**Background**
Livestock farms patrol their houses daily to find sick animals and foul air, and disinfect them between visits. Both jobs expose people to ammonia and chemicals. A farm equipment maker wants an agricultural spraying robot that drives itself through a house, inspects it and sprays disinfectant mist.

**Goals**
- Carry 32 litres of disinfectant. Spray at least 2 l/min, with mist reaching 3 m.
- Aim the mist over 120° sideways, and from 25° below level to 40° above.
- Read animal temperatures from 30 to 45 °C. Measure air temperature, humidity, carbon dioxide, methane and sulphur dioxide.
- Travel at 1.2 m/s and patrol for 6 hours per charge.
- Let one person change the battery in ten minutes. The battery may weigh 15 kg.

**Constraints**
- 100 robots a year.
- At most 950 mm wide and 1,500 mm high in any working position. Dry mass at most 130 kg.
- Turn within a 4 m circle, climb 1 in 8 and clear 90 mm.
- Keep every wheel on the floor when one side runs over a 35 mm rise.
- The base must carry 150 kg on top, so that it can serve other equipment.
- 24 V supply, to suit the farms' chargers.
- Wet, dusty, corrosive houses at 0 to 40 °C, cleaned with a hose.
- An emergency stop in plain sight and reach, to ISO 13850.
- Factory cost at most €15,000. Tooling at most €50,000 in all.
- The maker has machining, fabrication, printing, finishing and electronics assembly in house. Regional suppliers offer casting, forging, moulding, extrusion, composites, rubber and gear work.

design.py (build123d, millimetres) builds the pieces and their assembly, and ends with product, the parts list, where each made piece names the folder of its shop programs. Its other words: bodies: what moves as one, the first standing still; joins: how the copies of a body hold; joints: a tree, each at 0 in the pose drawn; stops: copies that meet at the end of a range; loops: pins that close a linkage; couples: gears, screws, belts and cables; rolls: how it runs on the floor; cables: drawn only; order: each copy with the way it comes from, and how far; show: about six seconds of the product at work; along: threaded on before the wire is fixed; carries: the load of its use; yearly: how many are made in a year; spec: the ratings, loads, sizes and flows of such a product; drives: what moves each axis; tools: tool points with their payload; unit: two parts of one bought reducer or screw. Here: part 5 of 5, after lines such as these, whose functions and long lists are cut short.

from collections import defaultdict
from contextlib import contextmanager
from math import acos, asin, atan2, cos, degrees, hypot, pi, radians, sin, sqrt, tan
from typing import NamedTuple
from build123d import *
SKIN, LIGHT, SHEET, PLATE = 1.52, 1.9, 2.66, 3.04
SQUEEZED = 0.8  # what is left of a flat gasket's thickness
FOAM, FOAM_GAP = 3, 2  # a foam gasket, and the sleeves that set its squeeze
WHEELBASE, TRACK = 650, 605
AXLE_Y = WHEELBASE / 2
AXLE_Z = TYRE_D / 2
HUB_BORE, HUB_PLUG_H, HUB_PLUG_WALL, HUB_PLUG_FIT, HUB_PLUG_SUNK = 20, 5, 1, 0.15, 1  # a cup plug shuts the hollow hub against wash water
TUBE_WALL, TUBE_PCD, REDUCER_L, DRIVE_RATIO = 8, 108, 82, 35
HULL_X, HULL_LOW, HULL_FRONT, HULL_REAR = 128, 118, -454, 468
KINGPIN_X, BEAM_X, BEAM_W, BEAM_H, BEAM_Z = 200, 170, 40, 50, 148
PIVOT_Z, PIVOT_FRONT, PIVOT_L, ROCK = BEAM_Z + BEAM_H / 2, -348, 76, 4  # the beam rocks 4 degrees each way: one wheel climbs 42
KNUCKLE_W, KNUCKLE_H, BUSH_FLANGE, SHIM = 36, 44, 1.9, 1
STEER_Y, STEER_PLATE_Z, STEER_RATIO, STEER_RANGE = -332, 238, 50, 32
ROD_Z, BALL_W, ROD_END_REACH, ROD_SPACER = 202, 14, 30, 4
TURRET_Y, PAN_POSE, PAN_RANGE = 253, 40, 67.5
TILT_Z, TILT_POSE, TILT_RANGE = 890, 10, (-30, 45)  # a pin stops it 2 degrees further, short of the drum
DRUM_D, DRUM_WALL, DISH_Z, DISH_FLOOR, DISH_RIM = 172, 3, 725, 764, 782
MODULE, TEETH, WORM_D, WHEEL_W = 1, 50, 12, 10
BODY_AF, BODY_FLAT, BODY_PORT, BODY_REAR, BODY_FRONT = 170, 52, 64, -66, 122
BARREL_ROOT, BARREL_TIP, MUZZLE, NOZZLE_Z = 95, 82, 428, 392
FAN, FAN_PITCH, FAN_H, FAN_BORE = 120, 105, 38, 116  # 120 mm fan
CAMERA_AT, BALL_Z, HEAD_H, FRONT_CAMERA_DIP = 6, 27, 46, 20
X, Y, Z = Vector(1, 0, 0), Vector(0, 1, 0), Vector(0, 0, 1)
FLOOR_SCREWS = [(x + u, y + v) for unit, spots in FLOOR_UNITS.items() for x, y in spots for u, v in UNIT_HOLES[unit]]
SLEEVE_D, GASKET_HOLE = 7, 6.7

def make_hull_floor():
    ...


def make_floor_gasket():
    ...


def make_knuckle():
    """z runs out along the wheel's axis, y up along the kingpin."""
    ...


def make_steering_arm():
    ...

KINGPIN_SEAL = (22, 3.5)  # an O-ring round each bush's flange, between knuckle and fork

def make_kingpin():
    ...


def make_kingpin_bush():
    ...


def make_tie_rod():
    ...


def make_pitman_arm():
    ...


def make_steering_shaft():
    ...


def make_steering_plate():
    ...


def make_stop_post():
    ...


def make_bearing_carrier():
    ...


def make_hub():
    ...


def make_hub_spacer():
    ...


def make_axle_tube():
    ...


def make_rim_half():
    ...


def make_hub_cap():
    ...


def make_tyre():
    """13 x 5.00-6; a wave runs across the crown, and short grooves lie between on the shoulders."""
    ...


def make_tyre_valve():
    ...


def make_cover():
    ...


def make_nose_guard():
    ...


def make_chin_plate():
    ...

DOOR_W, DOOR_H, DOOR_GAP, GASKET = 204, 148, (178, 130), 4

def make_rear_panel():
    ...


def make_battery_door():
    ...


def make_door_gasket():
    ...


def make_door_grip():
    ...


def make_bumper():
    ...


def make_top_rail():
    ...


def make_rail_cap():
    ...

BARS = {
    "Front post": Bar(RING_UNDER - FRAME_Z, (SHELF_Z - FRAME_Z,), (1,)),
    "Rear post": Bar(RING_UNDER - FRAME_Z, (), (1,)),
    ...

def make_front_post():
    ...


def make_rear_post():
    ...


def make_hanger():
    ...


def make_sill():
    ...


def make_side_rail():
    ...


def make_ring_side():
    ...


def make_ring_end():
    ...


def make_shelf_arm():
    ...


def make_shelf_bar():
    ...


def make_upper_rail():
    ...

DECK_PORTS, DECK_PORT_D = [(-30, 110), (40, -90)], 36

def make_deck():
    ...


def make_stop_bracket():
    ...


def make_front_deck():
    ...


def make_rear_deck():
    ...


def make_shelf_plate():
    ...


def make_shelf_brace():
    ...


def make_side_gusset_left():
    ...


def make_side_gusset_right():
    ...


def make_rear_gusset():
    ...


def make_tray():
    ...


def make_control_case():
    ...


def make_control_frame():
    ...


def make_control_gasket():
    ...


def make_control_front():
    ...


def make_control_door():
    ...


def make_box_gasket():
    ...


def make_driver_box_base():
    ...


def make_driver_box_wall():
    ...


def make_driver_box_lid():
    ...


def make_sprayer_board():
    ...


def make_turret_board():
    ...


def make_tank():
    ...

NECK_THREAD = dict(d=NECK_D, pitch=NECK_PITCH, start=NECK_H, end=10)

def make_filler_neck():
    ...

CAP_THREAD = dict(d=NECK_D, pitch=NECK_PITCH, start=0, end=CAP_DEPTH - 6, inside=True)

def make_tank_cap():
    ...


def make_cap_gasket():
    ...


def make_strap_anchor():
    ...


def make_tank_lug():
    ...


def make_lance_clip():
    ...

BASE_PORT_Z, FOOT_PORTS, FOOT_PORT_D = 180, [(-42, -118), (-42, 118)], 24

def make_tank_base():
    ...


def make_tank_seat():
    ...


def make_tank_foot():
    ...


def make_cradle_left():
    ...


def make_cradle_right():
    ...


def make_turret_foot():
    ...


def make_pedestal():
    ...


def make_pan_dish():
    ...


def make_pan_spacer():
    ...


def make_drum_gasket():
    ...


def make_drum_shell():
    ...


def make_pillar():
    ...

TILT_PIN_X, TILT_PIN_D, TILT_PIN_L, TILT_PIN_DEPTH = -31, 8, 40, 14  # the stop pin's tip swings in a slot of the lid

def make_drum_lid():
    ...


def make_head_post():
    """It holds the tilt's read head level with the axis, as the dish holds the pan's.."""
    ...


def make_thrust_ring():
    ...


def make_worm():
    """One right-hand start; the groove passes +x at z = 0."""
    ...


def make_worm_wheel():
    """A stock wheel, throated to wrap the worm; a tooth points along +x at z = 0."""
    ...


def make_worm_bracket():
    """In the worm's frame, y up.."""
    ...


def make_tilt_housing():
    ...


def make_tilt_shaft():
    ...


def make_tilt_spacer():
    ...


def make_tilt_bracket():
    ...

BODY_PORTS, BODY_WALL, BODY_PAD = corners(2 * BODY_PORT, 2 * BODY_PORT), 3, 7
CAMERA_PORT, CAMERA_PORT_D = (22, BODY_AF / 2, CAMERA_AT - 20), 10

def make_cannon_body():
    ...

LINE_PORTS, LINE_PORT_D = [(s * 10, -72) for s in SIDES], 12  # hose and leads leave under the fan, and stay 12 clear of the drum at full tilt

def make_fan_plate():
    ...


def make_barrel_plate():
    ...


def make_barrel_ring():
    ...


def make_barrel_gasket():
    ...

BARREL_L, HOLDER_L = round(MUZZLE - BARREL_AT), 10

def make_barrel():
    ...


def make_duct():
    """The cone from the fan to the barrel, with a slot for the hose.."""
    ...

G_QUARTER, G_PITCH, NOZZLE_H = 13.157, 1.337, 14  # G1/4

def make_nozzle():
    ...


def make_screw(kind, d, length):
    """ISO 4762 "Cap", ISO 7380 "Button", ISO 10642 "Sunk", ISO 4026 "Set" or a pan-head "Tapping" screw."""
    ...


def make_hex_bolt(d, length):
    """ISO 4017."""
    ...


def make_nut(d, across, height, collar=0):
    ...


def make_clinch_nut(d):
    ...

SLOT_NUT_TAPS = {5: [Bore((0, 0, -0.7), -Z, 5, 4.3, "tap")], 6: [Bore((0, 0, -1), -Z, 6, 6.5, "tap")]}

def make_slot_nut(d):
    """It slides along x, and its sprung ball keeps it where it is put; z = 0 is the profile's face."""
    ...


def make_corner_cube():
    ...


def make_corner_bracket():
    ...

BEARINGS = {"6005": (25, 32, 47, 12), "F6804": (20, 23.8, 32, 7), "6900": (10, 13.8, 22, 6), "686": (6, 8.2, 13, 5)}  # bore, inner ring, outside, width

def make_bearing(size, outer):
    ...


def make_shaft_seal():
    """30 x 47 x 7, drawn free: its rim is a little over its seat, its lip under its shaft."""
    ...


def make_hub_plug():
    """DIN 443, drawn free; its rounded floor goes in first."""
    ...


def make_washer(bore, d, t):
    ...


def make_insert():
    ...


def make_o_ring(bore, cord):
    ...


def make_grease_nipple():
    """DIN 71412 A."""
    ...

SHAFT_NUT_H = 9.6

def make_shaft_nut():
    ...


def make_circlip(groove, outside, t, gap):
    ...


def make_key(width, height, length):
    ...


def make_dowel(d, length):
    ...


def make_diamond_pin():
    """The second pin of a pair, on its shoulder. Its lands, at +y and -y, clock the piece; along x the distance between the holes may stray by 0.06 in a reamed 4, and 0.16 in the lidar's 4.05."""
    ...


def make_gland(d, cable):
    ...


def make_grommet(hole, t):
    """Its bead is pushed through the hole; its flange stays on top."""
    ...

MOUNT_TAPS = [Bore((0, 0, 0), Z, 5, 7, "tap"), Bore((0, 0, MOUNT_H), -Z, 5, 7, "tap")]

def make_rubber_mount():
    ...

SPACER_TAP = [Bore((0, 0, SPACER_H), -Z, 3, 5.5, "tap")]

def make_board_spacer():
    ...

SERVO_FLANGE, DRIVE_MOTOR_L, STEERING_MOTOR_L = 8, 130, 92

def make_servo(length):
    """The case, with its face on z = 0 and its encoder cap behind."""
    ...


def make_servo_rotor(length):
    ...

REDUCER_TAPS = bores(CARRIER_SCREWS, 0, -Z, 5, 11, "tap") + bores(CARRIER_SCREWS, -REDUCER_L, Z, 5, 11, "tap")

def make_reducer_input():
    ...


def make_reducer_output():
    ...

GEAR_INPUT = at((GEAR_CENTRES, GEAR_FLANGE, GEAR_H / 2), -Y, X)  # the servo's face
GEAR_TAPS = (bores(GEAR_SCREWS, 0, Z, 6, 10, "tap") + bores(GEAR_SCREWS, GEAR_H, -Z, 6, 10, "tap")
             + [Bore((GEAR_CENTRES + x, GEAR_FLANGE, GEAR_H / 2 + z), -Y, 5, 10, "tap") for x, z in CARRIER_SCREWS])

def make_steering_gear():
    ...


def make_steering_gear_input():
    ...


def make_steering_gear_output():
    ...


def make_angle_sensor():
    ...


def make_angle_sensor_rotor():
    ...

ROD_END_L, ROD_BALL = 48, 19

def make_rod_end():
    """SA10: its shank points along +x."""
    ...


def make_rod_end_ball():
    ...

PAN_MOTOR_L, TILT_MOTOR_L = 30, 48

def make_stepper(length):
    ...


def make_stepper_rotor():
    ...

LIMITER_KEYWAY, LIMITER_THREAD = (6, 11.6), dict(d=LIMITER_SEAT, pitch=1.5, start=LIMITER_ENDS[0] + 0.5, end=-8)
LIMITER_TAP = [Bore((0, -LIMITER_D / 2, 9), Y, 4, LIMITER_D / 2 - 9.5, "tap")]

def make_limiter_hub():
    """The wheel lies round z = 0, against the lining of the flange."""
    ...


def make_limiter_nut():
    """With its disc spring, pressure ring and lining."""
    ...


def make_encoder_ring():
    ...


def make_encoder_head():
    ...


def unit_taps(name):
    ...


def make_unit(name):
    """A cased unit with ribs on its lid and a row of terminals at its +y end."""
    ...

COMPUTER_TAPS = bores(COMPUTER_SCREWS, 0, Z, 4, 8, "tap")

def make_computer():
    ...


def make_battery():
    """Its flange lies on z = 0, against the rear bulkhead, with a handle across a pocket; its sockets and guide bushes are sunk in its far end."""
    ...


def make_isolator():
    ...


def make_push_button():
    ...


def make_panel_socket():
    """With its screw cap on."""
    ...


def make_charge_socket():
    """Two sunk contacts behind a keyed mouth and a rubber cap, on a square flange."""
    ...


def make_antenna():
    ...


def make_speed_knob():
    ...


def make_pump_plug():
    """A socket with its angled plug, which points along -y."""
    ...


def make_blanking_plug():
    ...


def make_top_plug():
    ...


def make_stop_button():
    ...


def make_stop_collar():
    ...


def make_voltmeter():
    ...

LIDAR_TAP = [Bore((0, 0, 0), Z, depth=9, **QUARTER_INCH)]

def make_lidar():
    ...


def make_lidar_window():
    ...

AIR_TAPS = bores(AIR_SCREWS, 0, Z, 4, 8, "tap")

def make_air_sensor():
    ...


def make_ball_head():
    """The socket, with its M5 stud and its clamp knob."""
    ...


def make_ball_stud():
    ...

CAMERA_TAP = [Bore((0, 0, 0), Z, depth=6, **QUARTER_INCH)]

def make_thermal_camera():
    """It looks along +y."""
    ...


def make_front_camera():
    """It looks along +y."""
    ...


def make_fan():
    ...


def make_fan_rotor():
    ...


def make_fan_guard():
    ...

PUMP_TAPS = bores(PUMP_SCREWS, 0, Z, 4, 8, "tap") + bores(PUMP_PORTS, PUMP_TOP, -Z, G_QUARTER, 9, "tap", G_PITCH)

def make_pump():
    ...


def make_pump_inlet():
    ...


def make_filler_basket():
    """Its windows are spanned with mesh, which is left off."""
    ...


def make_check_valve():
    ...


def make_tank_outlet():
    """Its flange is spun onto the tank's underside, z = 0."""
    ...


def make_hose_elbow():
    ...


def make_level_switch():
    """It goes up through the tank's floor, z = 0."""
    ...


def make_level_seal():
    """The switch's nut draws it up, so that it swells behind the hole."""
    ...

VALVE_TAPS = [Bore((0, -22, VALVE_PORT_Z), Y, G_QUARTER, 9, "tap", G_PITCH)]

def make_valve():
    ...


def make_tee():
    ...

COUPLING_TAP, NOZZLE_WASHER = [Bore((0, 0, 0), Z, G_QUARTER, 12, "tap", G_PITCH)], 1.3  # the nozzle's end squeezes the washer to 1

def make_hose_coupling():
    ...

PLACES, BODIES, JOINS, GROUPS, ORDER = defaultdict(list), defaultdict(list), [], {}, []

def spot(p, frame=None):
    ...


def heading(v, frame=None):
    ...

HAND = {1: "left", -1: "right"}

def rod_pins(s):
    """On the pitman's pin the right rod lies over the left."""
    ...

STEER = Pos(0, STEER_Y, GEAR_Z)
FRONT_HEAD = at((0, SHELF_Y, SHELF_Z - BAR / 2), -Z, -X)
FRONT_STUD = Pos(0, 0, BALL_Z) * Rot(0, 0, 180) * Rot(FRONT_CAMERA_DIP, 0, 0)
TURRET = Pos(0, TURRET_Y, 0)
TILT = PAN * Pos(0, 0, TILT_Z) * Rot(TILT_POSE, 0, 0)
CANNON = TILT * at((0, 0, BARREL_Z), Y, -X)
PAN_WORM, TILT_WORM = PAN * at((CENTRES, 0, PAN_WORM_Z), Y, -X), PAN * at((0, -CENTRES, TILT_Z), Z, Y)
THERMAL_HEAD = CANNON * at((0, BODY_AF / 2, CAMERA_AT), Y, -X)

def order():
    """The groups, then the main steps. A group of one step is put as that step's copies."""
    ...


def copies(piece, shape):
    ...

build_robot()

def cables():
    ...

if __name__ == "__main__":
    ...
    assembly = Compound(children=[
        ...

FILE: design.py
        *copies("Reducer input", make_reducer_input()),  # Reducer input
        *copies("Reducer output", make_reducer_output()),  # Reducer output
        *copies("Drive motor", make_servo(DRIVE_MOTOR_L)),  # Drive motor
        *copies("Drive motor rotor", make_servo_rotor(DRIVE_MOTOR_L)),  # Drive motor rotor
        *copies("Axle tube", make_axle_tube()),  # Axle tube
        *copies("Bearing carrier", make_bearing_carrier()),  # Bearing carrier
        *copies("Hub spacer", make_hub_spacer()),  # Hub spacer
        *copies("Shaft seal", make_shaft_seal()),  # Shaft seal
        *copies("Hub", make_hub()),  # Hub
        *copies("Hub plug", make_hub_plug()),  # Hub plug
        *copies("Knuckle", make_knuckle()),  # Knuckle
        *copies("Steering arm", make_steering_arm()),  # Steering arm
        *copies("Kingpin bush", make_kingpin_bush()),  # Kingpin bush
        *copies("Kingpin seal", make_o_ring(*KINGPIN_SEAL)),  # Kingpin seal
        *copies("Kingpin shim", make_washer(12.1, 18, SHIM)),  # Kingpin shim
        *copies("Grease nipple", make_grease_nipple()),  # Grease nipple
        *copies("Kingpin", make_kingpin()),  # Kingpin
        *copies("Tie rod", make_tie_rod()),  # Tie rod
        *copies("Rod spacer", make_washer(10.2, 16, ROD_SPACER)),  # Rod spacer
        *copies("Rod end", make_rod_end()),  # Rod end
        *copies("Rod end ball", make_rod_end_ball()),  # Rod end ball
        *copies("Steering plate", make_steering_plate()),  # Steering plate
        *copies("Stop post", make_stop_post()),  # Stop post
        *copies("Steering gear", make_steering_gear()),  # Steering gear
        *copies("Steering gear output", make_steering_gear_output()),  # Steering gear output
        *copies("Steering gear input", make_steering_gear_input()),  # Steering gear input
        *copies("Steering motor", make_servo(STEERING_MOTOR_L)),  # Steering motor
        *copies("Steering motor rotor", make_servo_rotor(STEERING_MOTOR_L)),  # Steering motor rotor
        *copies("Steering shaft", make_steering_shaft()),  # Steering shaft
        *copies("Pitman arm", make_pitman_arm()),  # Pitman arm
        *copies("Angle sensor", make_angle_sensor()),  # Angle sensor
        *copies("Angle sensor rotor", make_angle_sensor_rotor()),  # Angle sensor rotor
        *copies("Hull floor", make_hull_floor()),  # Hull floor
        *copies("Floor gasket", make_floor_gasket()),  # Floor gasket
        *copies("Gasket sleeve", make_washer(4.3, SLEEVE_D, FOAM_GAP)),  # Gasket sleeve
        *copies("Servo driver", make_unit("Servo driver")),  # Servo driver
        *copies("Chassis controller", make_unit("Chassis controller")),  # Chassis controller
        *copies("Contactor", make_unit("Contactor")),  # Contactor
        *copies("Fuse box", make_unit("Fuse box")),  # Fuse box
        *copies("Chin plate", make_chin_plate()),  # Chin plate
        *copies("Nose guard", make_nose_guard()),  # Nose guard
        *copies("Cover", make_cover()),  # Cover
        *copies("Stop collar", make_stop_collar()),  # Stop collar
        *copies("Stop button", make_stop_button()),  # Stop button
        *copies("Top plug", make_top_plug()),  # Top plug
        *copies("Antenna", make_antenna()),  # Antenna
        *copies("Voltmeter", make_voltmeter()),  # Voltmeter
        *copies("Top rail", make_top_rail()),  # Top rail
        *copies("Rail cap", make_rail_cap()),  # Rail cap
        *copies("Rear panel", make_rear_panel()),  # Rear panel
        *copies("Isolator", make_isolator()),  # Isolator
        *copies("Push button", make_push_button()),  # Push button
        *copies("Panel socket", make_panel_socket()),  # Panel socket
        *copies("Charge socket", make_charge_socket()),  # Charge socket
        *copies("Bumper", make_bumper()),  # Bumper
        *copies("Battery", make_battery()),  # Battery
        *copies("Door gasket", make_door_gasket()),  # Door gasket
        *copies("Door sleeve", make_washer(4.3, SLEEVE_D, SQUEEZED * GASKET)),  # Door sleeve
        *copies("Battery door", make_battery_door()),  # Battery door
        *copies("Door grip", make_door_grip()),  # Door grip
        *copies("Rim half", make_rim_half()),  # Rim half
        *copies("Tyre valve", make_tyre_valve()),  # Tyre valve
        *copies("Tyre", make_tyre()),  # Tyre
        *copies("Hub cap", make_hub_cap()),  # Hub cap
        *copies("Tray", make_tray()),  # Tray
        *copies("Sill", make_sill()),  # Sill
        *copies("Control case", make_control_case()),  # Control case
        *copies("Control front", make_control_front()),  # Control front
        *copies("Control frame", make_control_frame()),  # Control frame
        *copies("Control gasket", make_control_gasket()),  # Control gasket
        *copies("Rubber mount", make_rubber_mount()),  # Rubber mount
        *copies("Gland M16", make_gland(16, 9)),  # Gland M16
        *copies("Driver box base", make_driver_box_base()),  # Driver box base
        *copies("Sprayer board", make_sprayer_board()),  # Sprayer board
        *copies("Box gasket", make_box_gasket()),  # Box gasket
        *copies("Driver box wall", make_driver_box_wall()),  # Driver box wall
        *copies("Driver box lid", make_driver_box_lid()),  # Driver box lid
        *copies("Valve", make_valve()),  # Valve
        *copies("Tee", make_tee()),  # Tee
        *copies("Hanger", make_hanger()),  # Hanger
        *copies("Side rail", make_side_rail()),  # Side rail
        *copies("Ring side", make_ring_side()),  # Ring side
        *copies("Ring end", make_ring_end()),  # Ring end
        *copies("Front post", make_front_post()),  # Front post
        *copies("Shelf arm", make_shelf_arm()),  # Shelf arm
        *copies("Shelf bar", make_shelf_bar()),  # Shelf bar
        *copies("Corner cube", make_corner_cube()),  # Corner cube
        *copies("Shelf brace", make_shelf_brace()),  # Shelf brace
        *copies("Rear post", make_rear_post()),  # Rear post
        *copies("Corner bracket", make_corner_bracket()),  # Corner bracket
        *copies("Deck", make_deck()),  # Deck
        *copies("Deck grommet", make_grommet(DECK_PORT_D, SHEET)),  # Deck grommet
        *copies("Upper rail", make_upper_rail()),  # Upper rail
        *copies("Front deck", make_front_deck()),  # Front deck
        *copies("Air sensor", make_air_sensor()),  # Air sensor
        *copies("Rear deck", make_rear_deck()),  # Rear deck
        *copies("Pedestal", make_pedestal()),  # Pedestal
        *copies("Gland M12", make_gland(12, 6)),  # Gland M12
        *copies("Turret foot", make_turret_foot()),  # Turret foot
        *copies("Pan dish", make_pan_dish()),  # Pan dish
        *copies("Pan spacer", make_pan_spacer()),  # Pan spacer
        *copies("Encoder head", make_encoder_head()),  # Encoder head
        *copies("Board spacer", make_board_spacer()),  # Board spacer
        *copies("Turret board", make_turret_board()),  # Turret board
        *copies("Pillar", make_pillar()),  # Pillar
        *copies("Limiter hub", make_limiter_hub()),  # Limiter hub
        *copies("Worm wheel", make_worm_wheel()),  # Worm wheel
        *copies("Limiter nut", make_limiter_nut()),  # Limiter nut
        *copies("Encoder ring", make_encoder_ring()),  # Encoder ring
        *copies("Shaft nut", make_shaft_nut()),  # Shaft nut
        *copies("Worm bracket", make_worm_bracket()),  # Worm bracket
        *copies("Pan motor", make_stepper(PAN_MOTOR_L)),  # Pan motor
        *copies("Stepper rotor", make_stepper_rotor()),  # Stepper rotor
        *copies("Worm", make_worm()),  # Worm
        *copies("Thrust ring", make_thrust_ring()),  # Thrust ring
        *copies("Drum gasket", make_drum_gasket()),  # Drum gasket
        *copies("Drum shell", make_drum_shell()),  # Drum shell
        *copies("Drum lid", make_drum_lid()),  # Drum lid
        *copies("Head post", make_head_post()),  # Head post
        *copies("Tilt housing", make_tilt_housing()),  # Tilt housing
        *copies("Tilt shaft", make_tilt_shaft()),  # Tilt shaft
        *copies("Tilt motor", make_stepper(TILT_MOTOR_L)),  # Tilt motor
        *copies("Tilt spacer", make_tilt_spacer()),  # Tilt spacer
        *copies("Shelf plate", make_shelf_plate()),  # Shelf plate
        *copies("Lidar", make_lidar()),  # Lidar
        *copies("Lidar window", make_lidar_window()),  # Lidar window
        *copies("Ball head", make_ball_head()),  # Ball head
        *copies("Ball stud", make_ball_stud()),  # Ball stud
        *copies("Front camera", make_front_camera()),  # Front camera
        *copies("Stop bracket", make_stop_bracket()),  # Stop bracket
        *copies("Tank base", make_tank_base()),  # Tank base
        *copies("Tank foot", make_tank_foot()),  # Tank foot
        *copies("Foot grommet", make_grommet(FOOT_PORT_D, SHEET)),  # Foot grommet
        *copies("Pump", make_pump()),  # Pump
        *copies("Check valve", make_check_valve()),  # Check valve
        *copies("Pump inlet", make_pump_inlet()),  # Pump inlet
        *copies("Tank seat", make_tank_seat()),  # Tank seat
        *copies("Speed knob", make_speed_knob()),  # Speed knob
        *copies("Pump plug", make_pump_plug()),  # Pump plug
        *copies("Blanking plug", make_blanking_plug()),  # Blanking plug
        *copies("Tank", make_tank()),  # Tank
        *copies("Filler neck", make_filler_neck()),  # Filler neck
        *copies("Strap anchor", make_strap_anchor()),  # Strap anchor
        *copies("Lance clip", make_lance_clip()),  # Lance clip
        *copies("Tank lug", make_tank_lug()),  # Tank lug
        *copies("Tank outlet", make_tank_outlet()),  # Tank outlet
        *copies("Level switch", make_level_switch()),  # Level switch
        *copies("Level seal", make_level_seal()),  # Level seal
        *copies("Hose elbow", make_hose_elbow()),  # Hose elbow
        *copies("Filler basket", make_filler_basket()),  # Filler basket
        *copies("Cap gasket", make_cap_gasket()),  # Cap gasket
        *copies("Tank cap", make_tank_cap()),  # Tank cap
        *copies("Cradle left", make_cradle_left()),  # Cradle left
        *copies("Cradle right", make_cradle_right()),  # Cradle right
        *copies("Control door left", make_control_door()),  # Control door left
        *copies("Computer", make_computer()),  # Computer
        *copies("Control door right", make_control_door()),  # Control door right
        *copies("Converter", make_unit("Converter")),  # Converter
        *copies("Network switch", make_unit("Network switch")),  # Network switch
        *copies("Terminal block", make_unit("Terminal block")),  # Terminal block
        *copies("Side gusset left", make_side_gusset_left()),  # Side gusset left
        *copies("Side gusset right", make_side_gusset_right()),  # Side gusset right
        *copies("Rear gusset", make_rear_gusset()),  # Rear gusset
        *copies("Cannon body", make_cannon_body()),  # Cannon body
        *copies("Camera grommet", make_grommet(CAMERA_PORT_D, BODY_WALL)),  # Camera grommet
        *copies("Line grommet", make_grommet(LINE_PORT_D, PLATE)),  # Line grommet
        *copies("Fan plate", make_fan_plate()),  # Fan plate
        *copies("Fan", make_fan()),  # Fan
        *copies("Fan rotor", make_fan_rotor()),  # Fan rotor
        *copies("Duct", make_duct()),  # Duct
        *copies("Fan guard", make_fan_guard()),  # Fan guard
        *copies("Barrel plate", make_barrel_plate()),  # Barrel plate
        *copies("Barrel gasket", make_barrel_gasket()),  # Barrel gasket
        *copies("Barrel", make_barrel()),  # Barrel
        *copies("Nozzle", make_nozzle()),  # Nozzle
        *copies("Hose coupling", make_hose_coupling()),  # Hose coupling
        *copies("Nozzle washer", make_washer(7, 11.4, NOZZLE_WASHER)),  # Nozzle washer
        *copies("Barrel ring", make_barrel_ring()),  # Barrel ring
        *copies("Tilt bracket", make_tilt_bracket()),  # Tilt bracket
        *copies("Thermal camera", make_thermal_camera()),  # Thermal camera
        *copies("Bearing 6005 inner", make_bearing("6005", outer=False)),  # Bearing 6005 inner
        *copies("Bearing 6005 outer", make_bearing("6005", outer=True)),  # Bearing 6005 outer
        *copies("Bearing 6900 inner", make_bearing("6900", outer=False)),  # Bearing 6900 inner
        *copies("Bearing 6900 outer", make_bearing("6900", outer=True)),  # Bearing 6900 outer
        *copies("Bearing 686 inner", make_bearing("686", outer=False)),  # Bearing 686 inner
        *copies("Bearing 686 outer", make_bearing("686", outer=True)),  # Bearing 686 outer
        *copies("Bearing F6804 inner", make_bearing("F6804", outer=False)),  # Bearing F6804 inner
        *copies("Bearing F6804 outer", make_bearing("F6804", outer=True)),  # Bearing F6804 outer
        *copies("Button screw M3x6", make_screw("Button", 3, 6)),  # Button screw M3x6
        *copies("Button screw M3x10", make_screw("Button", 3, 10)),  # Button screw M3x10
        *copies("Button screw M4x10", make_screw("Button", 4, 10)),  # Button screw M4x10
        *copies("Button screw M4x12", make_screw("Button", 4, 12)),  # Button screw M4x12
        *copies("Button screw M4x16", make_screw("Button", 4, 16)),  # Button screw M4x16
        *copies("Button screw M4x8", make_screw("Button", 4, 8)),  # Button screw M4x8
        *copies("Button screw M5x10", make_screw("Button", 5, 10)),  # Button screw M5x10
        *copies("Button screw M5x12", make_screw("Button", 5, 12)),  # Button screw M5x12
        *copies("Button screw M5x8", make_screw("Button", 5, 8)),  # Button screw M5x8
        *copies("Button screw M6x10", make_screw("Button", 6, 10)),  # Button screw M6x10
        *copies("Button screw M6x16", make_screw("Button", 6, 16)),  # Button screw M6x16
        *copies("Cap screw M3x16", make_screw("Cap", 3, 16)),  # Cap screw M3x16
        *copies("Cap screw M3x35", make_screw("Cap", 3, 35)),  # Cap screw M3x35
        *copies("Cap screw M3x50", make_screw("Cap", 3, 50)),  # Cap screw M3x50
        *copies("Cap screw M4x12", make_screw("Cap", 4, 12)),  # Cap screw M4x12
        *copies("Cap screw M4x16", make_screw("Cap", 4, 16)),  # Cap screw M4x16
        *copies("Cap screw M4x20", make_screw("Cap", 4, 20)),  # Cap screw M4x20
        *copies("Cap screw M4x50", make_screw("Cap", 4, 50)),  # Cap screw M4x50
        *copies("Cap screw M5x12", make_screw("Cap", 5, 12)),  # Cap screw M5x12
        *copies("Cap screw M5x16", make_screw("Cap", 5, 16)),  # Cap screw M5x16
        *copies("Cap screw M5x20", make_screw("Cap", 5, 20)),  # Cap screw M5x20
        *copies("Cap screw M5x25", make_screw("Cap", 5, 25)),  # Cap screw M5x25
        *copies("Cap screw M6x16", make_screw("Cap", 6, 16)),  # Cap screw M6x16
        *copies("Cap screw M6x20", make_screw("Cap", 6, 20)),  # Cap screw M6x20
        *copies("Cap screw M8x12", make_screw("Cap", 8, 12)),  # Cap screw M8x12
        *copies("Circlip 25", make_circlip(23.9, 30, 1.2, 3)),  # Circlip 25
        *copies("Clinch nut M4", make_clinch_nut(4)),  # Clinch nut M4
        *copies("Clinch nut M5", make_clinch_nut(5)),  # Clinch nut M5
        *copies("Clinch nut M6", make_clinch_nut(6)),  # Clinch nut M6
        *copies("Dowel 4x8", make_dowel(4, 8)),  # Dowel 4x8
        *copies("Diamond pin", make_diamond_pin()),  # Diamond pin
        *copies("Dowel 8x20", make_dowel(8, 20)),  # Dowel 8x20
        *copies("Dowel 8x40", make_dowel(TILT_PIN_D, TILT_PIN_L)),  # Dowel 8x40
        *copies("E-clip 12", make_circlip(12, 23, 1.3, 10.2)),  # E-clip 12
        *copies("E-clip 8", make_circlip(8, 16, 1, 6.7)),  # E-clip 8
        *copies("Gland nut M16", make_nut(16, 20, 5)),  # Gland nut M16
        *copies("Hex bolt M10x40", make_hex_bolt(10, 40)),  # Hex bolt M10x40
        *copies("Hex bolt M10x50", make_hex_bolt(10, 50)),  # Hex bolt M10x50
        *copies("Insert M5x8", make_insert()),  # Insert M5x8
        *copies("Key 6x4x20", make_key(6, 4, 20)),  # Key 6x4x20
        *copies("Key 6x6x40", make_key(6, 6, 40)),  # Key 6x6x40
        *copies("Lidar screw 6.35x10", make_screw("Cap", 6.35, 10)),  # Lidar screw 6.35x10
        *copies("Lock nut M10", make_nut(10, 16, 8.4, 3)),  # Lock nut M10
        *copies("Lock nut M3", make_nut(3, 5.5, 2.4, 1.6)),  # Lock nut M3
        *copies("Lock nut M4", make_nut(4, 7, 3.2, 1.8)),  # Lock nut M4
        *copies("Lock nut M5", make_nut(5, 8, 4.7, 1.5)),  # Lock nut M5
        *copies("Lock nut M8", make_nut(8, 13, 6.8, 2.4)),  # Lock nut M8
        *copies("Panel nut M22", make_nut(22, 28, 5)),  # Panel nut M22
        *copies("Set screw M3x4", make_screw("Set", 3, 4)),  # Set screw M3x4
        *copies("Set screw M4x12", make_screw("Set", 4, 12)),  # Set screw M4x12
        *copies("Slot nut M5", make_slot_nut(5)),  # Slot nut M5
        *copies("Slot nut M6", make_slot_nut(6)),  # Slot nut M6
        *copies("Sunk screw M4x12", make_screw("Sunk", 4, 12)),  # Sunk screw M4x12
        *copies("Sunk screw M4x16", make_screw("Sunk", 4, 16)),  # Sunk screw M4x16
        *copies("Sunk screw M4x20", make_screw("Sunk", 4, 20)),  # Sunk screw M4x20
        *copies("Sunk screw M6x20", make_screw("Sunk", 6, 20)),  # Sunk screw M6x20
        *copies("Tapping screw 2.9x9.5", make_screw("Tapping", 2.9, 9.5)),  # Tapping screw 2.9x9.5
        *copies("Tapping screw 4.2x16", make_screw("Tapping", 4.2, 16)),  # Tapping screw 4.2x16
        *copies("Tapping screw 4.2x38", make_screw("Tapping", 4.2, 38)),  # Tapping screw 4.2x38
        *copies("Thin nut M10", make_nut(10, 16, 5)),  # Thin nut M10
        *copies("Thin nut M16", make_nut(16, 24, 8)),  # Thin nut M16
        *copies("Thin nut M20", make_nut(20, 30, 10)),  # Thin nut M20
        *copies("Washer M8", make_washer(8.4, 16, 1.6)),  # Washer M8
    ])


def tapped(taps):
    return [{"male": False, "d": b.d, "pitch": b.pitch, "from": list(Vector(b.at)), "to": list(Vector(b.at) + b.along * b.depth)} for b in taps]


def thread(d, pitch, start, end, inside=False):
    return [{"male": not inside, "d": d, "pitch": pitch, "from": [0, 0, start], "to": [0, 0, end]}]


def bought(name, finish, material, grams, threads=(), **words):
    return {"bought": name, "finish": finish, "material": material, "grams": grams, **({"threads": list(threads)} if threads else {}), **words}


BLACK, SILVER, ORANGE = "black paint", "aluminium", "#f5391b plastic"
MADE = {
    ("mild steel S235", BLACK): ["Hull floor", "Hull side left", "Hull side right", "Rear bulkhead", "Front bulkhead", "Battery tray", "Axle web", "Steering ledge", "Front beam", "Fork ear",
                                 "Steering plate", "Stop post", "Battery guide", "Pivot plate", "Pivot tube", "Splash wall", "Floor frame"],
    ("structural steel S355", BLACK): ["Knuckle", "Steering arm"],
    ("structural steel S355", "zinc steel"): ["Pitman arm", "Steering shaft", "Hub spacer", "Pan spacer"],
    ("steel C45", "zinc steel"): ["Kingpin", "Hub", "Pivot pin"],
    ("stainless steel 303", "stainless steel"): ["Tie rod", "Tilt shaft", "Thrust ring"],
    ("alloy steel 42CrMo4", "steel"): ["Worm"],
    ("phosphor bronze", "bronze"): ["Kingpin bush"],
    ("steel DC01", BLACK): ["Rim half", "Chin plate", "Rear panel", "Battery door"],
    ("steel DC01", "#3a3e46 paint"): ["Nose guard"],
    ("steel DC01", "white paint"): ["Cover"],
    ("aluminium 5052-H32", BLACK): ["Deck", "Front deck", "Rear deck", "Shelf plate", "Shelf brace", "Side gusset left", "Side gusset right", "Rear gusset", "Cradle left", "Cradle right",
                                    "Tank base", "Tank seat", "Tank foot", "Fan plate", "Barrel plate", "Stop bracket"],
    ("aluminium 5052-H32", "white paint"): ["Tray"],
    ("aluminium 5052-H32", "#c9c8c4 paint"): ["Control case", "Control front", "Control frame", "Control door left", "Control door right"],
    ("aluminium 5052-H32", SILVER): ["Tilt bracket"],
    ("aluminium 6063-T6", SILVER): [*BARS, "Top rail", "Drum shell"],
    ("aluminium 6063-T6", BLACK): ["Cannon body"],
    ("aluminium 6061-T6", BLACK): ["Axle tube", "Bearing carrier", "Turret foot", "Pedestal", "Pan dish"],
    ("aluminium 6061-T6", SILVER): ["Drum lid", "Pillar", "Worm bracket", "Tilt housing", "Tilt spacer", "Barrel ring", "Head post"],
    ("PA12", "black plastic"): ["Bumper", "Rail cap", "Door grip"],
    ("ABS", "black plastic"): ["Hub cap"],
    ("PA12", "#5d8fd0 plastic"): ["Driver box base", "Driver box lid"],
    ("PA12", "#cfccc0 plastic"): ["Driver box wall"],
    ("PP", ORANGE): ["Tank", "Filler neck", "Tank lug"],
    ("PP", "black plastic"): ["Tank cap", "Strap anchor", "Lance clip", "Barrel", "Duct"],
    ("PP", "#d8323c plastic"): ["Nozzle"],
    ("rubber EPDM", "black rubber"): ["Door gasket", "Box gasket", "Drum gasket", "Barrel gasket"],
    ("foam", "black rubber"): ["Cap gasket", "Floor gasket", "Control gasket"],  # closed-cell EPDM
    ("FR4", "green plastic"): ["Sprayer board", "Turret board"],
}
PLANNED_THREADS = {"Filler neck": thread(**NECK_THREAD), "Tank cap": thread(**CAP_THREAD)}
STANDARD = {"Cap screw": "ISO4762", "Button screw": "ISO7380", "Sunk screw": "ISO10642", "Set screw": "ISO4026", "Tapping screw": "TAPPING", "Clinch nut": "CLINCH", "Lock nut": "ISO10511",
            "Hex bolt": "ISO4017", "Washer": "ISO7089", "Dowel": "ISO2338", "Insert": "INSERT"}
DRIVE_MOTOR, STEERING_MOTOR = "brushless servo motor 24 V 400 W 3000 rpm, flange 60, with encoder and power-off brake", "brushless servo motor 24 V 200 W 3000 rpm, flange 60, with encoder, IP65"
PLANETARY, WORM_GEAR = "planetary reducer PLF60, 35:1", "worm reducer size 40, 50:1"
STEPPER_NAME, FAN_NAME, LIDAR_NAME = "stepper motor NEMA 17, 24 V 1.5 A", "brushless fan motor with impeller, 120 x 38, 24 V 48 W 7000 rpm", "lidar, 16 lines, 12 V 9 W"
SENSOR_NAME, FLOAT_SWITCH = "absolute hollow-shaft encoder 5 V, IP67, with clamp ring", "float switch for fitting from outside, with compression seal for a hole of 23"
G_STUD = thread(G_QUARTER, G_PITCH, 0, -8)
BOUGHT = {
    "Thin nut M10": {"bought": "ISO4035 M10"}, "Thin nut M16": {"bought": "ISO4035 M16x1"}, "Thin nut M20": {"bought": "ISO4035 M20x1"},
    "Gland M12": {"bought": "GLAND M12", "finish": "chrome"}, "Gland M16": {"bought": "GLAND M16"},
    **{f"Bearing {size} {ring_}": {"bought": f"BEARING {size}"} for size in BEARINGS for ring_ in ("inner", "outer")},
    **{f"Bearing F6804 {ring_}": bought("flanged stainless bearing SF6804-2RS", "stainless steel", "stainless steel 420", grams) for ring_, grams in (("inner", 7), ("outer", 13))},
    "Gland nut M16": bought("lock nut M16x1.5 for cable glands", "black plastic", "PA6", 2, thread(16, 1.5, 0, 5, True)),

    "Panel nut M22": bought("panel nut M22x1.5", "black plastic", "PA6", 3, thread(22, 1.5, 0, 5, True)),
    "Lidar screw 6.35x10": bought("socket cap screw 1/4-20 x 3/8", "stainless steel", "stainless steel 304", 5, thread(6.35, 1.27, 0, -10)),
    "Diamond pin": bought("diamond locating pin with shoulder, hardened and ground, press shank 3 r6 x 2.5, head 3.97 x 6.7", "stainless steel", "stainless steel 420", 0.6),
    "Slot nut M5": bought("slot nut M5 with sprung ball, for slot 6", "zinc steel", "steel", 2, tapped(SLOT_NUT_TAPS[5])),
    "Slot nut M6": bought("slot nut M6 with sprung ball, for slot 8", "zinc steel", "steel", 7, tapped(SLOT_NUT_TAPS[6])),
    "Corner cube": bought("corner cube for profile 20", BLACK, "aluminium", 13),
    "Corner bracket": bought("corner bracket for profile 20", SILVER, "aluminium", 6),
    "Shaft seal": bought("shaft seal 30x47x7 NBR", "black rubber", "rubber NBR", 11),
    "Hub plug": bought(f"cup plug DIN 443 for a bore of {HUB_BORE}", "zinc steel", "steel", 4),
    "Shaft nut": bought("self-locking shaft nut GUK M20x1", "zinc steel", "steel", 26, thread(20, 1, 0, SHAFT_NUT_H, True)),
    "Door sleeve": bought("spacer sleeve for M4, 7 across", "stainless steel", "stainless steel 304", 0.6),
    "Gasket sleeve": bought("spacer sleeve for M4, 7 across", "stainless steel", "stainless steel 304", 0.4),
    "Pivot bush": bought("flanged bush ISO 2795 20x26x20, oil-soaked sintered bronze", "bronze", "sintered bronze", 36),
    "Pivot washer": bought("large washer ISO 7093 M10", "zinc steel", "steel", 12),
    "Kingpin seal": {"bought": "ORING {:g}x{:g}".format(*KINGPIN_SEAL)},
    "Kingpin shim": bought("shim washer DIN 988 12x18, picked from 0.5 to 1.5 thick", "stainless steel", "stainless steel 304", 1),
    "Grease nipple": bought("grease nipple DIN 71412 A M6", "zinc steel", "steel", 3, thread(6, 1, 0, -5.5)),
    "Worm wheel": bought("throated worm wheel, module 1, 50 teeth, CuSn12, for a right-hand worm of 12, bore 35", "bronze", "phosphor bronze", 95),
    "Nozzle washer": bought("sealing washer for G1/4 sockets", "black rubber", "rubber EPDM", 0.1),
    "Limiter hub": bought("hub of friction torque limiter 45 for running in grease, 4 to 20 N m, bore 20", "zinc steel", "steel", 220, thread(**LIMITER_THREAD) + tapped(LIMITER_TAP)),
    "Limiter nut": bought("locking nut, disc springs and sintered lining of friction torque limiter 45", "zinc steel", "steel", 60, thread(**LIMITER_THREAD, inside=True)),
    "Circlip 25": bought("circlip DIN 471 25x1.2", "blackened steel", "spring steel", 2, flexible=True),
    "E-clip 12": {"bought": "DIN6799 12"}, "E-clip 8": {"bought": "DIN6799 8"},
    "Key 6x4x20": bought("low key DIN 6885-3 A 6x4x20", "steel", "steel", 4), "Key 6x6x40": bought("key DIN 6885 A 6x6x40", "steel", "steel", 11),
    **{f"{use} grommet": bought(f"rubber grommet for a hole of {d}", "black rubber", "rubber EPDM", grams) for use, d, grams in (("Deck", DECK_PORT_D, 4), ("Foot", FOOT_PORT_D, 2), ("Camera", CAMERA_PORT_D, 1), ("Line", LINE_PORT_D, 1))},
    "Rubber mount": bought("rubber mount 20x20, tapped M5", "black rubber", "rubber NR", 14, tapped(MOUNT_TAPS)),
    "Board spacer": bought("hexagon spacer M3x8, male and female", "brass", "brass", 2, tapped(SPACER_TAP) + thread(3, 0.5, 0, -6)),
    "Tyre": bought("pneumatic tyre 13x5.00-6 with inner tube", "#262626 rubber", "rubber NR", 2300), "Tyre valve": bought("angled valve of the inner tube", "black rubber", "rubber EPDM", 10),
    "Rod end": bought("rod end SA10", "zinc steel", "steel", 48, [{"male": True, "d": 10, "pitch": 1.5, "from": [ROD_END_L, 0, 0], "to": [19, 0, 0]}]),
    "Rod spacer": bought("spacer for rod ends M10, 16 across", "zinc steel", "steel", 4),
    "Rod end ball": bought("rod end SA10", "steel", "steel", 16),
    "Drive motor": bought(DRIVE_MOTOR, BLACK, "aluminium", 1500), "Drive motor rotor": bought(DRIVE_MOTOR, "steel", "steel", 450),
    "Steering motor": bought(STEERING_MOTOR, BLACK, "aluminium", 800), "Steering motor rotor": bought(STEERING_MOTOR, "steel", "steel", 250),
    "Reducer": bought(PLANETARY, SILVER, "steel", 800, tapped(REDUCER_TAPS)), "Reducer input": bought(PLANETARY, "steel", "steel", 100), "Reducer output": bought(PLANETARY, "steel", "steel", 350),
    "Steering gear": bought(WORM_GEAR, "#3f66a8 paint", "aluminium", 1400, tapped(GEAR_TAPS)), "Steering gear input": bought(WORM_GEAR, "steel", "steel", 220),
    "Steering gear output": bought(WORM_GEAR, "bronze", "bronze", 680),
    "Angle sensor": bought(SENSOR_NAME, "black plastic", "PBT-GF30", 70), "Angle sensor rotor": bought(SENSOR_NAME, "steel", "steel", 25),
    "Pan motor": bought(STEPPER_NAME, BLACK, "steel", 170), "Tilt motor": bought(STEPPER_NAME, BLACK, "steel", 300), "Stepper rotor": bought(STEPPER_NAME, "steel", "steel", 60),
    "Encoder ring": bought("two-track magnetic pole ring 20x45x5, keyed", "blackened steel", "steel", 40), "Encoder head": bought("absolute magnetic read head 5 V, SSI", "black plastic", "PBT-GF30", 6),
    "Battery": bought("lithium battery 24 V 60 Ah with protection board and thermistor", "#27324a paint", "steel", 12500),
    "Pole pin": bought("floating contact pin 8 mm, 100 A, in an insulating bush M16x1", "brass", "brass", 35, thread(16, 1, 0, -14)),
    "Guide pin": bought("tapered guide pin 12 with stud M8", "stainless steel", "stainless steel 304", 36, thread(8, 1.25, 0, -15)),
    "Brake chopper": bought("brake chopper 24 V with resistor, 31 V, 1000 J a stop", BLACK, "aluminium", 170, tapped(unit_taps("Brake chopper"))),
    "Charge guard": bought("ideal-diode module 24 V 20 A", BLACK, "aluminium", 70, tapped(unit_taps("Charge guard"))),
    "Charge socket": bought("keyed flange socket, 2 female poles, 24 V 20 A, IP67, with rubber cap", "black plastic", "PA6", 20),
    "Antenna": bought("puck antenna 2.4 GHz, IP67, with stud M16x1 and coaxial lead", "white plastic", "ABS", 30, thread(16, 1, 0, -14)),
    "Speed knob": bought("sealed pump speed control 24 V 3 A with knob", "chrome", "zinc", 15, thread(10, 1.5, 0, -10)),
    "Pump plug": bought("round socket with angled plug, 16 mm, 2 poles, 24 V 5 A, IP67", "chrome", "zinc", 25, thread(16, 1, 0, -14)),
    "Blanking plug": bought("snap-in blanking plug for a hole of 12", "#c9ccce plastic", "PA6", 1),
    "Servo driver": bought("servo driver 24 V 25 A, 60 A peak, CAN, with a two-channel safe torque off that also cuts its brake output", BLACK, "aluminium", 380, tapped(unit_taps("Servo driver"))),
    "Chassis controller": bought("vehicle controller 24 V 3 W, CAN, with two-channel safety relay and radio receiver", SILVER, "aluminium", 200, tapped(unit_taps("Chassis controller"))),
    "Contactor": bought("contactor 24 V 100 A with mirror contact and precharge relay", "black plastic", "PBT-GF30", 350, tapped(unit_taps("Contactor"))),
    "Fuse box": bought("fuse box with negative bar, a fuse of 80 A and self-resetting breakers of 15, 10 and 10 A", "black plastic", "PBT-GF30", 260, tapped(unit_taps("Fuse box"))),
    "Terminal block": bought("terminal block, 9 ways on 4 levels, 20 A", "#9a9c9e plastic", "PA6", 90, tapped(unit_taps("Terminal block"))),
    "Converter": bought("converter 24 V to 12 V 120 W", SILVER, "aluminium", 260, tapped(unit_taps("Converter"))),
    "Network switch": bought("Ethernet switch, 4 ports with passive PoE, 12 V 3 W", BLACK, "steel", 190, tapped(unit_taps("Network switch"))),
    "Computer": bought("fanless computer 12 V 25 W with radio, CAN and RS-485", "dark grey paint", "aluminium", 1100, tapped(COMPUTER_TAPS)),
    "Isolator": bought("battery isolator switch 100 A", "#c0281e plastic", "PA6", 70, thread(20, 1, 0, -14)),
    "Push button": bought("push button 16 mm, 24 V", "stainless steel", "stainless steel 304", 18, thread(16, 1, 0, -14)),
    "Panel socket": bought("round signal socket GX16, 4 poles, with screw cap", "chrome", "zinc", 12, thread(16, 1, 0, -14)),
    "Top plug": bought("round socket with plug, 20 mm, 4 poles of 24 V 15 A and 6 signal poles, IP67", "dark grey plastic", "PA6", 60, thread(20, 1, 0, -14)),
    "Stop button": bought("emergency stop button 22 mm, IP67, with two normally closed contacts", "#c0281e plastic", "PA6", 45, thread(22, 1.5, 0, -14)),
    "Stop collar": bought("emergency stop legend plate", "#e6c619 plastic", "ABS", 4),
    "Voltmeter": bought("sealed panel voltmeter 24 V, self-adhesive bezel", "black plastic", "ABS", 9),
    "Lidar": bought(LIDAR_NAME, "#8d9092 paint", "aluminium", 800, tapped(LIDAR_TAP)), "Lidar window": bought(LIDAR_NAME, "#1b4f8f plastic", "PC", 50),
    "Air sensor": bought("air transmitter for humidity, temperature, CO2, CH4 and SO2, 12 V 2 W, RS-485", "white plastic", "ABS", 350, tapped(AIR_TAPS)),
    "Ball head": bought("mini ball head with clamp knob", BLACK, "aluminium", 45, thread(5, 0.8, 0, -5)),
    "Ball stud": bought("mini ball head with clamp knob", BLACK, "aluminium", 15, thread(6.35, 1.27, HEAD_H - BALL_Z, HEAD_H - BALL_Z + 5)),
    "Thermal camera": bought("thermal camera, uncooled, 30 to 45 C, 12 V 3 W", "#26282b paint", "aluminium", 420, tapped(CAMERA_TAP)),
    "Front camera": bought("colour camera 1600 x 1200, 1/1.8 inch, 12 V 3 W, with lens", BLACK, "aluminium", 150, tapped(CAMERA_TAP)),
    "Fan": bought(FAN_NAME, "black plastic", "PBT-GF30", 300), "Fan rotor": bought(FAN_NAME, "#b79a68 plastic", "PBT-GF30", 130),
    "Fan guard": bought("wire fan guard 140", "chrome", "steel", 55),
    "Pump": bought("self-priming diaphragm pump 24 V 40 W, 4 l/min, cut-out at 5 bar, on rubber feet", "black plastic", "PP", 620, tapped(PUMP_TAPS)),
    "Filler basket": bought("filler basket 80, 50 mesh", "#d9dee0 plastic", "PP", 25),
    "Pump inlet": bought("push-in fitting G1/4 with O-ring, for tube 10", "#d9dee0 plastic", "PP", 7, G_STUD),
    "Check valve": bought("check valve G1/4 with O-ring, for tube 8", "#d9dee0 plastic", "PP", 12, G_STUD),
    "Tee": bought("push-in tee G1/4 with O-ring, for tube 8", "black plastic", "PP", 15, G_STUD),
    "Valve": bought("anti-drip solenoid valve G1/4, 24 V 5 W, normally shut", "black plastic", "PP", 140, tapped(VALVE_TAPS)),
    "Hose coupling": bought("push-in coupling G1/4 female for tube 8", "stainless steel", "stainless steel 316", 22, tapped(COUPLING_TAP)),
    "Tank outlet": bought("spin-weld hose tail 10", "black plastic", "PP", 6),
    "Hose elbow": bought("push-in elbow for tube 10", "black plastic", "PP", 10),
    "Level switch": bought(FLOAT_SWITCH, "white plastic", "PP", 16), "Level seal": bought(FLOAT_SWITCH, "black rubber", "rubber EPDM", 4),
}


def pieces():
    made = {name: {"folder": name.lower().replace(" ", "_"), "material": material, "finish": finish, **({"threads": PLANNED_THREADS[name]} if name in PLANNED_THREADS else {})}
            for (material, finish), names in MADE.items() for name in names}
    return made | {name: {"bought": f"{STANDARD[kind]} {size}"} for name in PLACES for kind, _, size in [name.rpartition(" ")] if kind in STANDARD} | BOUGHT


def hinge(name, on, frame, axis=Z, moves=None, **words):
    return {"name": name, "type": "hinge", "on": on, "moves": moves or name, "at": spot((0, 0, 0), frame), "axis": heading(axis, frame), **words}


def joints():
    found = [hinge("front axle", "chassis", Pos(0, PIVOT_FRONT + PIVOT_L / 2, PIVOT_Z), Y, range=[-ROCK, ROCK], holds_by="load"),  # it follows the ground
             hinge("steering", "front axle", STEER, range=[-STEER_RANGE, STEER_RANGE]), hinge("steering rotor", "front axle", STEER * GEAR_INPUT)]
    for s, hand in HAND.items():
        found += [hinge(f"{hand} rear wheel", "chassis", Pos(s * TRACK / 2, AXLE_Y, AXLE_Z), X), hinge(f"{hand} drive rotor", "chassis", Pos(s * HULL_X, AXLE_Y, AXLE_Z), X),
                  hinge(f"{hand} knuckle", "front axle", Pos(s * KINGPIN_X, -AXLE_Y, PIVOT_Z)),
                  hinge(f"{hand} front wheel", f"{hand} knuckle", Pos(s * TRACK / 2, -AXLE_Y, AXLE_Z), X), hinge(f"{hand} tie rod", "steering", Pos(rod_pins(s)[0]))]
    found += [hinge("pan", "chassis", TURRET * Pos(0, 0, DISH_FLOOR - 10), range=[-PAN_RANGE - PAN_POSE, PAN_RANGE - PAN_POSE]), hinge("pan worm", "pan", PAN_WORM),
              hinge("tilt", "pan", TILT, X, range=[a - TILT_POSE for a in TILT_RANGE]), hinge("tilt worm", "pan", TILT_WORM),
              hinge("fan", "tilt", CANNON * Pos(0, 0, BODY_REAR + FAN_H / 2), -Z)]  # turning this way, it blows out of the muzzle
    for k, (name, on, frame, swing) in enumerate((("front camera", "chassis", FRONT_HEAD * FRONT_STUD, 15), ("thermal camera", "tilt", THERMAL_HEAD * Pos(0, 0, BALL_Z), 25)), 1):
        found.append(hinge(name, on, frame, type="ball", range={"tilt": [-swing, swing], "lean": [-swing, swing], "turn": [-60, 60]}, holds_by=[f"Ball head-{k}", f"Ball stud-{k}"]))
    return found


product = {
    "name": "Inspection and disinfection spraying robot",
    "yearly": 100,
    "pieces": pieces(),
    "bodies": dict(BODIES),
    "joins": JOINS,
    "joints": joints(),
    "loops": [{"between": [f"{hand} tie rod", f"{hand} knuckle"], "at": list(rod_pins(s)[1]), "axis": [0, 0, 1]} for s, hand in HAND.items()],
    "stops": [{"joint": "front axle", "at": -s * ROCK, "between": ["Front beam-1", f"Hull side {hand}-1"]} for s, hand in HAND.items()],
    "couples": [
        *[{"follows": f"{hand} drive rotor", "drive": f"{hand} rear wheel", "ratio": DRIVE_RATIO, "between": [f"Reducer input-{k}", f"Reducer output-{k}"], "unit": True} for k, hand in enumerate(HAND.values(), 1)],
        {"follows": "steering rotor", "drive": "steering", "ratio": STEER_RATIO, "between": ["Steering gear input-1", "Steering gear output-1"], "unit": True},
        {"follows": "pan worm", "drive": "pan", "ratio": TEETH, "between": ["Worm-1", "Worm wheel-1"]},  # the worm walks round the fixed wheel
        {"follows": "tilt worm", "drive": "tilt", "ratio": TEETH, "between": ["Worm-2", "Worm wheel-2"]},
    ],
    "drives": [
        # 1.27 N m x 35 x 0.93; 3000 rpm gives 1.5 m/s
        *[{"joint": f"{hand} rear wheel", "by": [f"Drive motor-{k}", f"Drive motor rotor-{k}"], "rated": 41, "peak": 80, "speed": 514, "brake": True} for k, hand in enumerate(HAND.values(), 1)],
        {"joint": "steering", "by": ["Steering motor-1", "Steering motor rotor-1"], "rated": 21, "peak": 55, "speed": 60},  # 0.64 N m x 50 x 0.66
        {"joint": "pan", "by": ["Pan motor-1", "Stepper rotor-1"], "rated": 5, "peak": 6, "speed": 40},  # 0.22 N m x 50 x 0.45
        {"joint": "tilt", "by": ["Tilt motor-1", "Stepper rotor-2"], "rated": 9, "peak": 12, "speed": 30},  # 0.4 N m x 50 x 0.45
        {"joint": "fan", "by": ["Fan-1", "Fan rotor-1"], "rated": 0.05, "peak": 0.1, "speed": 42000},
    ],
    "rolls": {"along": [0, -1, 0], "wheels": [[f"{hand} {end} wheel", f"Tyre-{2 * k + j + 1}"] for k, hand in enumerate(HAND.values()) for j, end in enumerate(("front", "rear"))]},
    "tools": [{"on": "Nozzle-1", "at": spot((0, 0, NOZZLE_Z + NOZZLE_H), CANNON), "payload_kg": 0.1}],  # the liquid in the hose, and the jet's recoil
    "carries": [{"on": ["Top rail-1", "Top rail-2"], "newtons": 1470}, {"on": ["Tank-1", "Tank-2"], "newtons": 315}],
    "cables": cables(),
    "order": order(),
    "show": [
        {"move": {"roll": 500, "pan": -PAN_POSE, "fan": 1080}, "seconds": 1.5},
        {"move": {"roll": 800, "pan": -PAN_RANGE - PAN_POSE, "tilt": 30, "steering": 30, "fan": 2160}, "seconds": 1.5},
        {"move": {"roll": 1100, "pan": PAN_RANGE - PAN_POSE, "tilt": -25, "steering": -30, "fan": 3600}, "seconds": 2},
        {"move": {"roll": 1400, "pan": 0, "tilt": 0, "steering": 0, "fan": 4320}, "seconds": 1},
    ],
    "spec": {
        "grams": 108000,
        "volts": 24,
        "size": [None, None, 1230],
        "flows": [
            {"of": "air", "bar": 0.004, "in": spot((36, 20, BODY_REAR - 1), CANNON), "out": spot((0, -26, MUZZLE - 3), CANNON), "bore": 8},
            {"of": "water", "bar": 5, "in": spot((0, 0, NOZZLE_Z - HOLDER_L - 28), CANNON), "out": spot((0, 0, NOZZLE_Z + NOZZLE_H - 5), CANNON), "bore": 5},
        ],
    },
}
